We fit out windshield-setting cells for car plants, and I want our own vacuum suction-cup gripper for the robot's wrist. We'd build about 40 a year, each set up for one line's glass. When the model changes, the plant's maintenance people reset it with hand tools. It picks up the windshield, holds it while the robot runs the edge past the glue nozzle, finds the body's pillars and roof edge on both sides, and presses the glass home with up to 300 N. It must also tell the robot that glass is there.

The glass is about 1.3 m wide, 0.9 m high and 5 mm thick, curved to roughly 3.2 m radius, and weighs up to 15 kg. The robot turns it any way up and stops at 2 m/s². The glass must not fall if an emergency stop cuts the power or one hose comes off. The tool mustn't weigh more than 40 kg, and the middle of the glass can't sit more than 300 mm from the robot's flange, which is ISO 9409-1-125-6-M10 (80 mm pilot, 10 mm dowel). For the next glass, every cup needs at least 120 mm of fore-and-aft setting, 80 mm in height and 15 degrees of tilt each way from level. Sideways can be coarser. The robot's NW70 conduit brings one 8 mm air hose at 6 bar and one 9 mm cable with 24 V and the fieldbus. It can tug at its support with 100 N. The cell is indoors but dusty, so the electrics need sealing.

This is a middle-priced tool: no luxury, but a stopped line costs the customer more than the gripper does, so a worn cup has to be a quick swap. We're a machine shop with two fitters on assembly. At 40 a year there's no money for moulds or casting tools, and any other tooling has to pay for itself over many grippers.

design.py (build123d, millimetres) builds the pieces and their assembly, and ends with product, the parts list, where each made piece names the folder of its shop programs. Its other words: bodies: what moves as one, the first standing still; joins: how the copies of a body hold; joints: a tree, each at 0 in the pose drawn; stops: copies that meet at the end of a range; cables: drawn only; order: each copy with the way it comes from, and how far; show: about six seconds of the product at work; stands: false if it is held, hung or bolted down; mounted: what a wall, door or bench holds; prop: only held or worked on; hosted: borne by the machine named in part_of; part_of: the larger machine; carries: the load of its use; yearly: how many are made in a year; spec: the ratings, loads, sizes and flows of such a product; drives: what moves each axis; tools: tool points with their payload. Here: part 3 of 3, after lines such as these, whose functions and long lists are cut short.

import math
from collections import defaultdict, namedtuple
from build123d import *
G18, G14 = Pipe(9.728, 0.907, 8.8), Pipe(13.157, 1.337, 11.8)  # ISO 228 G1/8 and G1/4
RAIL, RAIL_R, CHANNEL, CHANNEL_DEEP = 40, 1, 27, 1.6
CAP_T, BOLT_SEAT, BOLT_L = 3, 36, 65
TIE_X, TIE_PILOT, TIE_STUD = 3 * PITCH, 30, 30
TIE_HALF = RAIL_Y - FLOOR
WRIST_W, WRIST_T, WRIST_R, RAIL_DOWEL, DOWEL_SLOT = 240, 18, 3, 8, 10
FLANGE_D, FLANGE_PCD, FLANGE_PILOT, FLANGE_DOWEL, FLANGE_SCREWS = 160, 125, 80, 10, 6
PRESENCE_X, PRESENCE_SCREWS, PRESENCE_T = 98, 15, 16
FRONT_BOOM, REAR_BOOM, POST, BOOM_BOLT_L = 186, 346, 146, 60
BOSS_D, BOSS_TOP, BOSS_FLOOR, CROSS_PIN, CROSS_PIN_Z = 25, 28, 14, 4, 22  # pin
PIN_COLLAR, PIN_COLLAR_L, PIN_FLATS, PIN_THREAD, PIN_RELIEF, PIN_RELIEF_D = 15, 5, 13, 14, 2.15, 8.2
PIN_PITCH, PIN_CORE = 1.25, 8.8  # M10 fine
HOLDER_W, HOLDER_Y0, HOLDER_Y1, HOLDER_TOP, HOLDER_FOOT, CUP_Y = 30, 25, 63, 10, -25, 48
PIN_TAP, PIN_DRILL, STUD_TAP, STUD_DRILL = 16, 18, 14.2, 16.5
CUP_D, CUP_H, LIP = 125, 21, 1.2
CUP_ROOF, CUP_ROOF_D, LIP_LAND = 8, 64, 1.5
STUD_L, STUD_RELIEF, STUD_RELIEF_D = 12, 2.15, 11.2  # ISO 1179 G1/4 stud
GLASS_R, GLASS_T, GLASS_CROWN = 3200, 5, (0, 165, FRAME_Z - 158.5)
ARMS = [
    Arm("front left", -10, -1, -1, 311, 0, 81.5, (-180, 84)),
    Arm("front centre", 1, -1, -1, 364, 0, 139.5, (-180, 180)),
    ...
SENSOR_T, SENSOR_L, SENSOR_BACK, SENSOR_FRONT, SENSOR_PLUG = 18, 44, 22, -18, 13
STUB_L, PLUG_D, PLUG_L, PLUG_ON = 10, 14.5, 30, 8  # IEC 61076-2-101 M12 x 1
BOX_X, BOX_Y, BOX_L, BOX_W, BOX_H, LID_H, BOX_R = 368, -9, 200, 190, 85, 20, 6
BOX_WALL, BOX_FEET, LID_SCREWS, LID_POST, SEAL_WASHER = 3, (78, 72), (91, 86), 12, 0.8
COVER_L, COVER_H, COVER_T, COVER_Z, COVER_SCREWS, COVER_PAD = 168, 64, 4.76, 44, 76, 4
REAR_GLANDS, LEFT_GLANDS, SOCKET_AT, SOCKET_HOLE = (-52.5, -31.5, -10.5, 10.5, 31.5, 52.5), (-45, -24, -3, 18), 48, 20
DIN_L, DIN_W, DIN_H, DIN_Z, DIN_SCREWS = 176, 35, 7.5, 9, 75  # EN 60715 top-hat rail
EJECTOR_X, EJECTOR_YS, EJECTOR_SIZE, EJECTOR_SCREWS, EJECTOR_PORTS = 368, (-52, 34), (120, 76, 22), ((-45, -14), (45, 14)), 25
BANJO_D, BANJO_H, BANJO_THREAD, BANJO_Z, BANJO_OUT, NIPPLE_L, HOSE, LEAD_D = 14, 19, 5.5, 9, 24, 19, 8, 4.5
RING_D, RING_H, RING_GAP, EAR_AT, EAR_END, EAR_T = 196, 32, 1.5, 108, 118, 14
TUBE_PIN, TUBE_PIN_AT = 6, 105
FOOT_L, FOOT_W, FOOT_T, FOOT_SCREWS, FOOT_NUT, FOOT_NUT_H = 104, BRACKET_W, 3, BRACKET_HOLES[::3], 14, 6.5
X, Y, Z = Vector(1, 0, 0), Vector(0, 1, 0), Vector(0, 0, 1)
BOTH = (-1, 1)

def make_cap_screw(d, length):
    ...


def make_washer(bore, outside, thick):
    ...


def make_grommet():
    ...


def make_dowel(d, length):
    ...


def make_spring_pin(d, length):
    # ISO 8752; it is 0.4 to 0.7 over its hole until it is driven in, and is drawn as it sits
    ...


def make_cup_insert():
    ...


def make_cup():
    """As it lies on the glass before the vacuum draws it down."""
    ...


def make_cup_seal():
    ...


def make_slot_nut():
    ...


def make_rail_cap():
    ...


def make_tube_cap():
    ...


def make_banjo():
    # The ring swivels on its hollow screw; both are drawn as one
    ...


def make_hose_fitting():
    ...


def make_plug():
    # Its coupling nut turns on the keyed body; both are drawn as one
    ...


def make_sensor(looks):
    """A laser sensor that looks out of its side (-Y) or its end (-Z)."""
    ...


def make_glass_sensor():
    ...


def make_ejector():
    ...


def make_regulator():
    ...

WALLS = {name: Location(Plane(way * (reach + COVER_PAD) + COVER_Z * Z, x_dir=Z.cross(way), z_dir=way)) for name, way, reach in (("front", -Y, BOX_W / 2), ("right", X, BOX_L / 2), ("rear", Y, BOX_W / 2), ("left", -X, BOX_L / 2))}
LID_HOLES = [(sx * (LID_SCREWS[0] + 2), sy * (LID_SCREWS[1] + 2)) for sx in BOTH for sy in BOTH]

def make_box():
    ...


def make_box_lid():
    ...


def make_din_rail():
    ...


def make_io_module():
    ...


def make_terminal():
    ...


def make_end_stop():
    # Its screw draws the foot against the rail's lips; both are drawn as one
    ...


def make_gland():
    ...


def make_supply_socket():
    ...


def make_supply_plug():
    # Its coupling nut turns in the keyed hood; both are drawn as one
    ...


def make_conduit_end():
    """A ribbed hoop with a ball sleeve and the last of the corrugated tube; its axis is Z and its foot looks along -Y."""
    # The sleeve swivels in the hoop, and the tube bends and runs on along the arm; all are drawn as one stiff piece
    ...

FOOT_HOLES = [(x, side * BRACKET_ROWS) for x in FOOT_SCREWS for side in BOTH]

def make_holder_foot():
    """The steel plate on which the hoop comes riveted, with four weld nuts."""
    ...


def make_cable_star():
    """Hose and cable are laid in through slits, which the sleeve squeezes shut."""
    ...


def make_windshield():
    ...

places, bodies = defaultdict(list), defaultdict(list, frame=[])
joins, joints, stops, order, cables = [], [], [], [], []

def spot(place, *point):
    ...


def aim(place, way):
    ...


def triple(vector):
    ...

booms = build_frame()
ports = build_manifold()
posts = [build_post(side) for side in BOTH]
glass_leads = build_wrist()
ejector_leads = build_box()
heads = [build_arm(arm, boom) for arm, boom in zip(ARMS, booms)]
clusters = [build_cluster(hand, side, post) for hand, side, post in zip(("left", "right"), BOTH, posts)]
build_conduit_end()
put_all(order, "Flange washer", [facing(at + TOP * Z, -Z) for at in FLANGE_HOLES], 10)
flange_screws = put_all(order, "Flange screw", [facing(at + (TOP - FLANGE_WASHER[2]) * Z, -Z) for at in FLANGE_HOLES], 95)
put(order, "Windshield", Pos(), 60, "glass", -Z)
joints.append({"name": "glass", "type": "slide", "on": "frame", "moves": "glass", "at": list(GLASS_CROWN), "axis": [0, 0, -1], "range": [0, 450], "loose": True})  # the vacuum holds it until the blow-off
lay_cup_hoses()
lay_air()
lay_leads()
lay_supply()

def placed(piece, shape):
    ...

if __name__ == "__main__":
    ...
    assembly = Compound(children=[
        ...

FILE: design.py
        *placed("Holder screw", make_cap_screw(8, 25)),  # Holder screw
        *placed("Channel washer", make_washer(6.4, 12, CHANNEL_DEEP)),  # Channel washer
        *placed("Sealing washer", make_washer(4.3, 9, SEAL_WASHER)),  # Sealing washer
        *placed("Grommet", make_grommet()),  # Grommet
        *placed("Tube pin", make_spring_pin(TUBE_PIN, RING_H)),  # Tube pin
        *placed("Flange dowel", make_dowel(FLANGE_DOWEL, 24)),  # Flange dowel
        *placed("Rail dowel", make_dowel(RAIL_DOWEL, 30)),  # Rail dowel
        *placed("Cross pin", make_spring_pin(CROSS_PIN, 24)),  # Cross pin
        *placed("Cup insert", make_cup_insert()),  # Cup insert
        *placed("Cup", make_cup()),  # Cup
        *placed("Cup seal", make_cup_seal()),  # Cup seal
        *placed("Slot nut", make_slot_nut()),  # Slot nut
        *placed("Rail cap", make_rail_cap()),  # Rail cap
        *placed("Tube cap", make_tube_cap()),  # Tube cap
        *placed("Banjo", make_banjo()),  # Banjo
        *placed("Hose fitting", make_hose_fitting()),  # Hose fitting
        *placed("Regulator", make_regulator()),  # Regulator
        *placed("Ejector", make_ejector()),  # Ejector
        *placed("Glass sensor", make_glass_sensor()),  # Glass sensor
        *placed("Pillar sensor", make_sensor(-Y)),  # Pillar sensor
        *placed("Height sensor", make_sensor(-Y)),  # Height sensor
        *placed("Roof sensor", make_sensor(-Z)),  # Roof sensor
        *placed("Plug", make_plug()),  # Plug
        *placed("Box", make_box()),  # Box
        *placed("Box lid", make_box_lid()),  # Box lid
        *placed("Top hat rail", make_din_rail()),  # Top hat rail
        *placed("Fieldbus module", make_io_module()),  # Fieldbus module
        *placed("Earth terminal", make_terminal()),  # Earth terminal
        *placed("Return terminal", make_terminal()),  # Return terminal
        *placed("Fuse terminal", make_terminal()),  # Fuse terminal
        *placed("End stop", make_end_stop()),  # End stop
        *placed("Gland", make_gland()),  # Gland
        *placed("Supply socket", make_supply_socket()),  # Supply socket
        *placed("Supply plug", make_supply_plug()),  # Supply plug
        *placed("Conduit end", make_conduit_end()),  # Conduit end
        *placed("Holder foot", make_holder_foot()),  # Holder foot
        *placed("Cable star", make_cable_star()),  # Cable star
        *placed("Windshield", make_windshield()),  # Windshield
    ])


def made(folder, material, finish, *threads):
    return {"folder": folder, "material": material, "finish": finish, **({"threads": list(threads)} if threads else {})}


def bought(name, finish, material, grams, *threads):
    return {"bought": name, "finish": finish, "material": material, "grams": grams, "threads": list(threads)}


def thread(male, d, pitch, start, way, length):
    return {"male": male, "d": d, "pitch": pitch, "from": triple(Vector(start)), "to": triple(Vector(start) + way * length)}


def socket_thread(start, way):
    return thread(True, 12, 1, start, way, STUB_L)


def all_arms(axis, value, row=None):
    return {f"{arm.name} {axis}": value for arm in ARMS if row in (None, arm.row)}


BARS, PROFILE, SHEET = "aluminium 6061-T6", "aluminium 6063-T6", "aluminium 5052-H32"
BRIGHT, BLACK, GREY = "aluminium", "#141416 anodised", "#b4bcc8 paint"
SENSOR_SOCKET = socket_thread((SENSOR_T / 2, SENSOR_PLUG, SENSOR_L / 2), Z)
ENCLOSURE = "polycarbonate enclosure 200 x 190 x 105 with four flange openings and brass thread inserts, IP65"
SUCTION_CUP = "flat suction cup 125 mm, NBR 60 Shore A, vulcanised on its G1/4 stud, 380 N"
CONDUIT_END = "conduit end NW70: holder on a steel foot, sleeve and corrugated tube"

product = {
    "name": "Windshield vacuum gripper",
    "yearly": 40,
    "part_of": "six-axis industrial robot",
    "stands": False,
    # The robot's flange holds these
    "mounted": ["Flange adapter-1", *flange_screws],
    "pieces": {
        "Long rail": made("long_rail", PROFILE, BLACK),
        "End rail": made("end_rail", PROFILE, BLACK),
        "Tie bar": made("tie_bar", BARS, BRIGHT, *[thread(True, 12, 1.75, (0, 0, end * (TIE_HALF + TIE_PILOT + 3)), end * Z, TIE_STUD - 3) for end in BOTH]),
        "Manifold": made("manifold", PROFILE, BRIGHT),
        "Spacer": made("spacer", BARS, BRIGHT),
        "Wrist plate": made("wrist_plate", BARS, BLACK),
        "Flange adapter": made("flange_adapter", BARS, BLACK),
        "Boom collar": made("boom_collar", BARS, BRIGHT),
        "Front boom": made("front_boom", BARS, BRIGHT),
        "Rear boom": made("rear_boom", BARS, BRIGHT),
        "Post": made("post", BARS, BRIGHT),
        "Cross clamp": made("cross_clamp", BARS, BRIGHT),
        "Rod clamp": made("rod_clamp", BARS, BRIGHT),
        "Upright": made("upright", BARS, BRIGHT),
        "Short upright": made("short_upright", BARS, BRIGHT),
        "Ball socket": made("ball_socket", BARS, BRIGHT),
        "Socket cap": made("socket_cap", BARS, BRIGHT),
        "Ball pin": made("ball_pin", "stainless steel 303", "stainless steel", thread(True, 10, PIN_PITCH, (0, 0, HOLDER_Y0 + PIN_RELIEF), Z, PIN_THREAD - PIN_RELIEF)),
        "Cup holder": made("cup_holder", BARS, BLACK, thread(False, 10, PIN_PITCH, (0, HOLDER_Y0, 0), Y, PIN_TAP), thread(False, G14.d, G14.pitch, (0, CUP_Y, HOLDER_FOOT), Z, STUD_TAP)),
        "Short rod": made("short_rod", BARS, BRIGHT),
        "Side rod": made("side_rod", BARS, BRIGHT),
        "Long rod": made("long_rod", BARS, BRIGHT),
        "Sensor mount": made("sensor_mount", BARS, BRIGHT),
        "Box plate": made("box_plate", SHEET, BRIGHT),
        "Blank plate": made("blank_plate", SHEET, GREY),
        "Gland plate": made("gland_plate", SHEET, GREY),
        "Socket plate": made("socket_plate", SHEET, GREY),
        "Plate gasket": made("plate_gasket", "foam", "black rubber"),  # closed-cell, squeezed 30%
        "Lid gasket": made("lid_gasket", "foam", "black rubber"),
        "Front ring": made("front_ring", BARS, BRIGHT),
        "Rear ring": made("rear_ring", BARS, BRIGHT),
        "Bracket tube": made("bracket_tube", BARS, BRIGHT),
        "Saddle": made("saddle", BARS, BRIGHT),
        "Conduit bracket": made("conduit_bracket", BARS, BRIGHT),
        "Corner bolt": bought("DIN 6921 M16x65 flange bolt, 8.8", "blackened steel", "steel", 160, thread(True, 16, 2, (0, 0, -BOLT_L), Z, 40)),
        "Tie bar nut": bought("DIN 6923 M12 flange nut", "blackened steel", "steel", 22, thread(False, 12, 1.75, (0, 0, 0), Z, 12)),
        "Boom bolt": bought("DIN 6921 M12x60 flange bolt, 8.8", "zinc steel", "steel", 75, thread(True, 12, 1.75, (0, 0, -BOOM_BOLT_L), Z, 30)),
        "Post screw": {"bought": "ISO7380 M10x55"},
        "Post washer": bought("ISO 7092 washer M10, small series, 300 HV", "blackened steel", "steel", 2),
        "Hanger screw": {"bought": "ISO4762 M6x50", "finish": "zinc steel"},
        "Wrist screw": {"bought": "ISO4762 M8x25"},
        "Adapter screw": {"bought": "ISO4762 M8x35"},
        "Regulator screw": {"bought": "ISO4762 M4x35"},
        "Sensor screw": {"bought": "ISO4762 M4x25", "finish": "zinc steel"},
        "Plate screw": {"bought": "ISO4762 M6x16", "finish": "zinc steel"},
        "Cross clamp screw": {"bought": "ISO4762 M8x20"},
        "Rod clamp screw": {"bought": "ISO4762 M6x16"},
        "Socket screw": {"bought": "ISO4762 M6x25", "finish": "zinc steel"},
        "Mount screw": {"bought": "ISO4762 M6x20"},
        "Ring screw": {"bought": "ISO4762 M8x25", "finish": "zinc steel"},
        "Saddle screw": {"bought": "ISO4762 M8x40", "finish": "zinc steel"},
        "Flange screw": {"bought": "ISO4762 M10x90", "finish": "blackened steel", "hosted": True},
        "Flange washer": {"bought": "ISO7089 M10", "finish": "blackened steel"},
        "Box screw": {"bought": "ISO7380 M4x8", "finish": "zinc steel"},
        "Front screw": {"bought": "ISO7380 M5x12"},
        "Cover screw": {"bought": "ISO7380 M5x12", "finish": "zinc steel"},
        "Ejector screw": {"bought": "ISO4762 M4x20", "finish": "zinc steel"},
        "Lid screw": {"bought": "ISO4762 M4x25", "finish": "zinc steel"},
        "Bracket screw": {"bought": "ISO4762 M6x16"},
        "Holder screw": {"bought": "ISO4762 M8x25", "finish": "zinc steel"},
        "Channel washer": {"bought": "ISO7089 M6", "finish": "zinc steel"},
        "Sealing washer": {"bought": "NYLON M4"},
        "Grommet": bought("edge grommet strip for 5 mm sheet", "black rubber", "rubber EPDM", 9),  # a cut length, drawn as a closed ring
        "Tube pin": bought("ISO 8752 slotted spring pin 6 x 32", "stainless steel", "stainless spring steel 301", 4.4),
        "Flange dowel": {"bought": "ISO2338 10x24"},
        "Rail dowel": {"bought": "ISO2338 8x30"},
        "Cross pin": bought("ISO 8752 slotted spring pin 4 x 24", "stainless steel", "stainless spring steel 301", 1.5),
        "Cup insert": bought(SUCTION_CUP, BRIGHT, BARS, 26, thread(True, G14.d, G14.pitch, (0, 0, CUP_H + STUD_RELIEF), Z, STUD_L - STUD_RELIEF)),
        "Cup": bought(SUCTION_CUP, "#3a48c8 plastic", "rubber NBR", 66),
        "Cup seal": {"bought": "ORING 15x2", "material": "rubber NBR"},
        "Slot nut": bought("T-slot nut M6 for slot 8", "zinc steel", "steel", 9, thread(False, 6, 1, (0, 0, 2), -Z, 6.2)),
        "Rail cap": bought("profile end cap 40 x 40 with finned plug", "black plastic", "PA6", 6),
        "Tube cap": bought("round end cap for 1 inch tube with finned plug", "black plastic", "PA6", 3),
        "Banjo": bought("push-in banjo fitting G1/8 for 8 mm hose, with captive seal", "nickel", "brass C360", 22, thread(True, G18.d, G18.pitch, (0, 0, 0), -Z, BANJO_THREAD)),
        "Hose fitting": bought("push-in fitting G1/8 for 8 mm hose, with captive seal", "nickel", "brass C360", 12, thread(True, G18.d, G18.pitch, (0, 0, 0), -Z, BANJO_THREAD)),
        "Regulator": bought("pressure regulator 1 to 8 bar, one inlet and two outlets for 8 mm hose", "black plastic", "PA6-GF30", 110),
        "Ejector": bought("compact vacuum ejector 24 V 3 W, 1.5 mm nozzle, with normally open suction valve, blow-off valve, check valve, filter, vacuum switch and silencer", "#30343a plastic", "PA6-GF30", 380, socket_thread((-EJECTOR_SIZE[0] / 2, EJECTOR_PORTS, -EJECTOR_SIZE[2] / 2), -X)),
        "Glass sensor": bought("ultrasonic sensor 24 V 0.6 W, 30 to 300 mm", "black plastic", "PBT-GF30", 35, socket_thread((0, 22, -PRESENCE_T / 2), Y)),
        "Pillar sensor": bought("laser distance sensor 24 V 1 W, side window", "#9aa09c paint", "zinc", 70, SENSOR_SOCKET),
        "Height sensor": bought("laser height sensor 24 V 1 W, side window", "#2c4a8c plastic", "ABS", 50, SENSOR_SOCKET),
        "Roof sensor": bought("laser edge sensor 24 V 1 W, end window", "#9aa09c paint", "zinc", 70, SENSOR_SOCKET),
        "Plug": bought("M12 plug, A-coded, moulded on its lead", "#e6b422 plastic", "TPU", 12, thread(False, 12, 1, (0, 0, 0), -Z, PLUG_ON)),
        "Box": bought(ENCLOSURE + ": base", "#b4bcc8 plastic", "PC", 430, *[thread(False, 5, 0.8, spot(wall, side * COVER_SCREWS, 0, 0), aim(wall, -Z), 10) for wall in WALLS.values() for side in BOTH], *[thread(False, 4, 0.7, (side * DIN_SCREWS, 0, DIN_Z), -Z, DIN_Z - 1) for side in BOTH], *[thread(False, 4, 0.7, (x, y, BOX_H), -Z, 14) for x, y in LID_HOLES]),
        "Box lid": bought(ENCLOSURE + ": lid", "#b4bcc8 plastic", "PC", 220),
        "Top hat rail": bought(f"top-hat rail 35 x 7.5, {DIN_L} long", "zinc steel", "steel", 60),
        "Fieldbus module": bought("modular fieldbus node 24 V 3 W with ten IO-Link ports", "#d0d2cc plastic", "PC V0", 330),
        "Earth terminal": bought("earth terminal block 4 mm2", "#7fae2c plastic", "PA6 V0", 18),
        "Return terminal": bought("terminal block 4 mm2", "#2c5cb0 plastic", "PA6 V0", 12),
        "Fuse terminal": bought("fuse terminal block with 2 A fuse", "#707478 plastic", "PA6 V0", 16),
        "End stop": bought("low end bracket for 35 mm top-hat rail, a clip with its own clamping screw", "#707478 plastic", "PA6 V0", 8),
        "Gland": {"bought": "GLAND M12"},
        "Supply socket": bought("hybrid panel socket M23, 30 V 8 A, keyed", "nickel", "brass C360", 45, thread(True, SOCKET_HOLE, 1.5, (0, 0, 0), -Z, 9), thread(True, 23, 1, (0, 0, 16), -Z, 11)),
        "Supply plug": bought("hybrid angle plug M23, 30 V 8 A, keyed", "#a4a8b4 paint", "zinc", 110, thread(False, 23, 1, (0, 0, 0), Z, 11)),
        "Conduit end": bought(CONDUIT_END, "black plastic", "PA6", 810),
        "Holder foot": bought(CONDUIT_END, "zinc steel", "steel", 200, *[thread(False, 8, 1.25, (x, y, 0), Z, FOOT_T + FOOT_NUT_H) for x, y in FOOT_HOLES]),
        "Cable star": bought("cable star NW70, strain relief grommet for an 8 mm hose and a 9 mm cable", "black rubber", "rubber EPDM", 100),
        "Windshield": {"bought": "laminated windshield", "finish": "clear", "material": "glass", "grams": 13600, "prop": True},
    },
    "drives": [],  # no axis of the tool is powered: the arm moves it, and air does the gripping
    "bodies": dict(bodies),
    "joins": joins,
    "joints": joints,
    "stops": stops,
    "cables": cables,
    "order": order,
    "tools": [{"on": "Flange adapter-1", "at": list(GLASS_CROWN), "payload_kg": 15}],
    "carries": [{"on": [f"Cup insert-{k + 1}" for k in range(len(ARMS))], "newtons": 620}],
    "spec": {
        "grams": 33500,
        "volts": 24,
        "watts": 16,
        "loads": [{"on": "Cup insert-2", "newtons": 380, "way": [0, 0, -1]}],  # what one cup holds
        "mates": [["Flange adapter-1", "PCD 125"]],
        "flows": [{"of": "air", "bar": 0.8, "in": triple(spot(places["Cup insert"][2], 0, 0, CUP_ROOF + 1)), "out": triple(spot(heads[2][1], 0, 0, -3)), "bore": 4},
                  *[{"of": "air", "bar": 0.8, "in": triple(spot(ports[cup], 0, 0, -3)), "out": triple(spot(ports[circuit], 0, 0, -3)), "bore": 4} for cup, circuit in (("front left", "circuit A"), ("front centre", "circuit B"))]],
    },
    "show": [
        {"move": {"glass": 120}, "seconds": 1},
        {"move": {**all_arms("reach.slide", -60), **all_arms("height.slide", 55), "left side rod.slide": -70, "right side rod.slide": -70}, "seconds": 1.2},
        {"move": {**all_arms("height.turn", 180, -1), **all_arms("reach.turn", 12, -1), **all_arms("swivel.tilt", 12)}, "seconds": 1.2},
        {"move": {**all_arms("height.turn", 0), **all_arms("reach.turn", 0), **all_arms("swivel.tilt", 0), **all_arms("swivel.lean", 10)}, "seconds": 1.2},
        {"move": {**all_arms("reach.slide", 0), **all_arms("height.slide", 0), **all_arms("swivel.lean", 0), "left side rod.slide": 0, "right side rod.slide": 0}, "seconds": 1.2},
        {"move": {"glass": 0}, "seconds": 1},
    ],
}
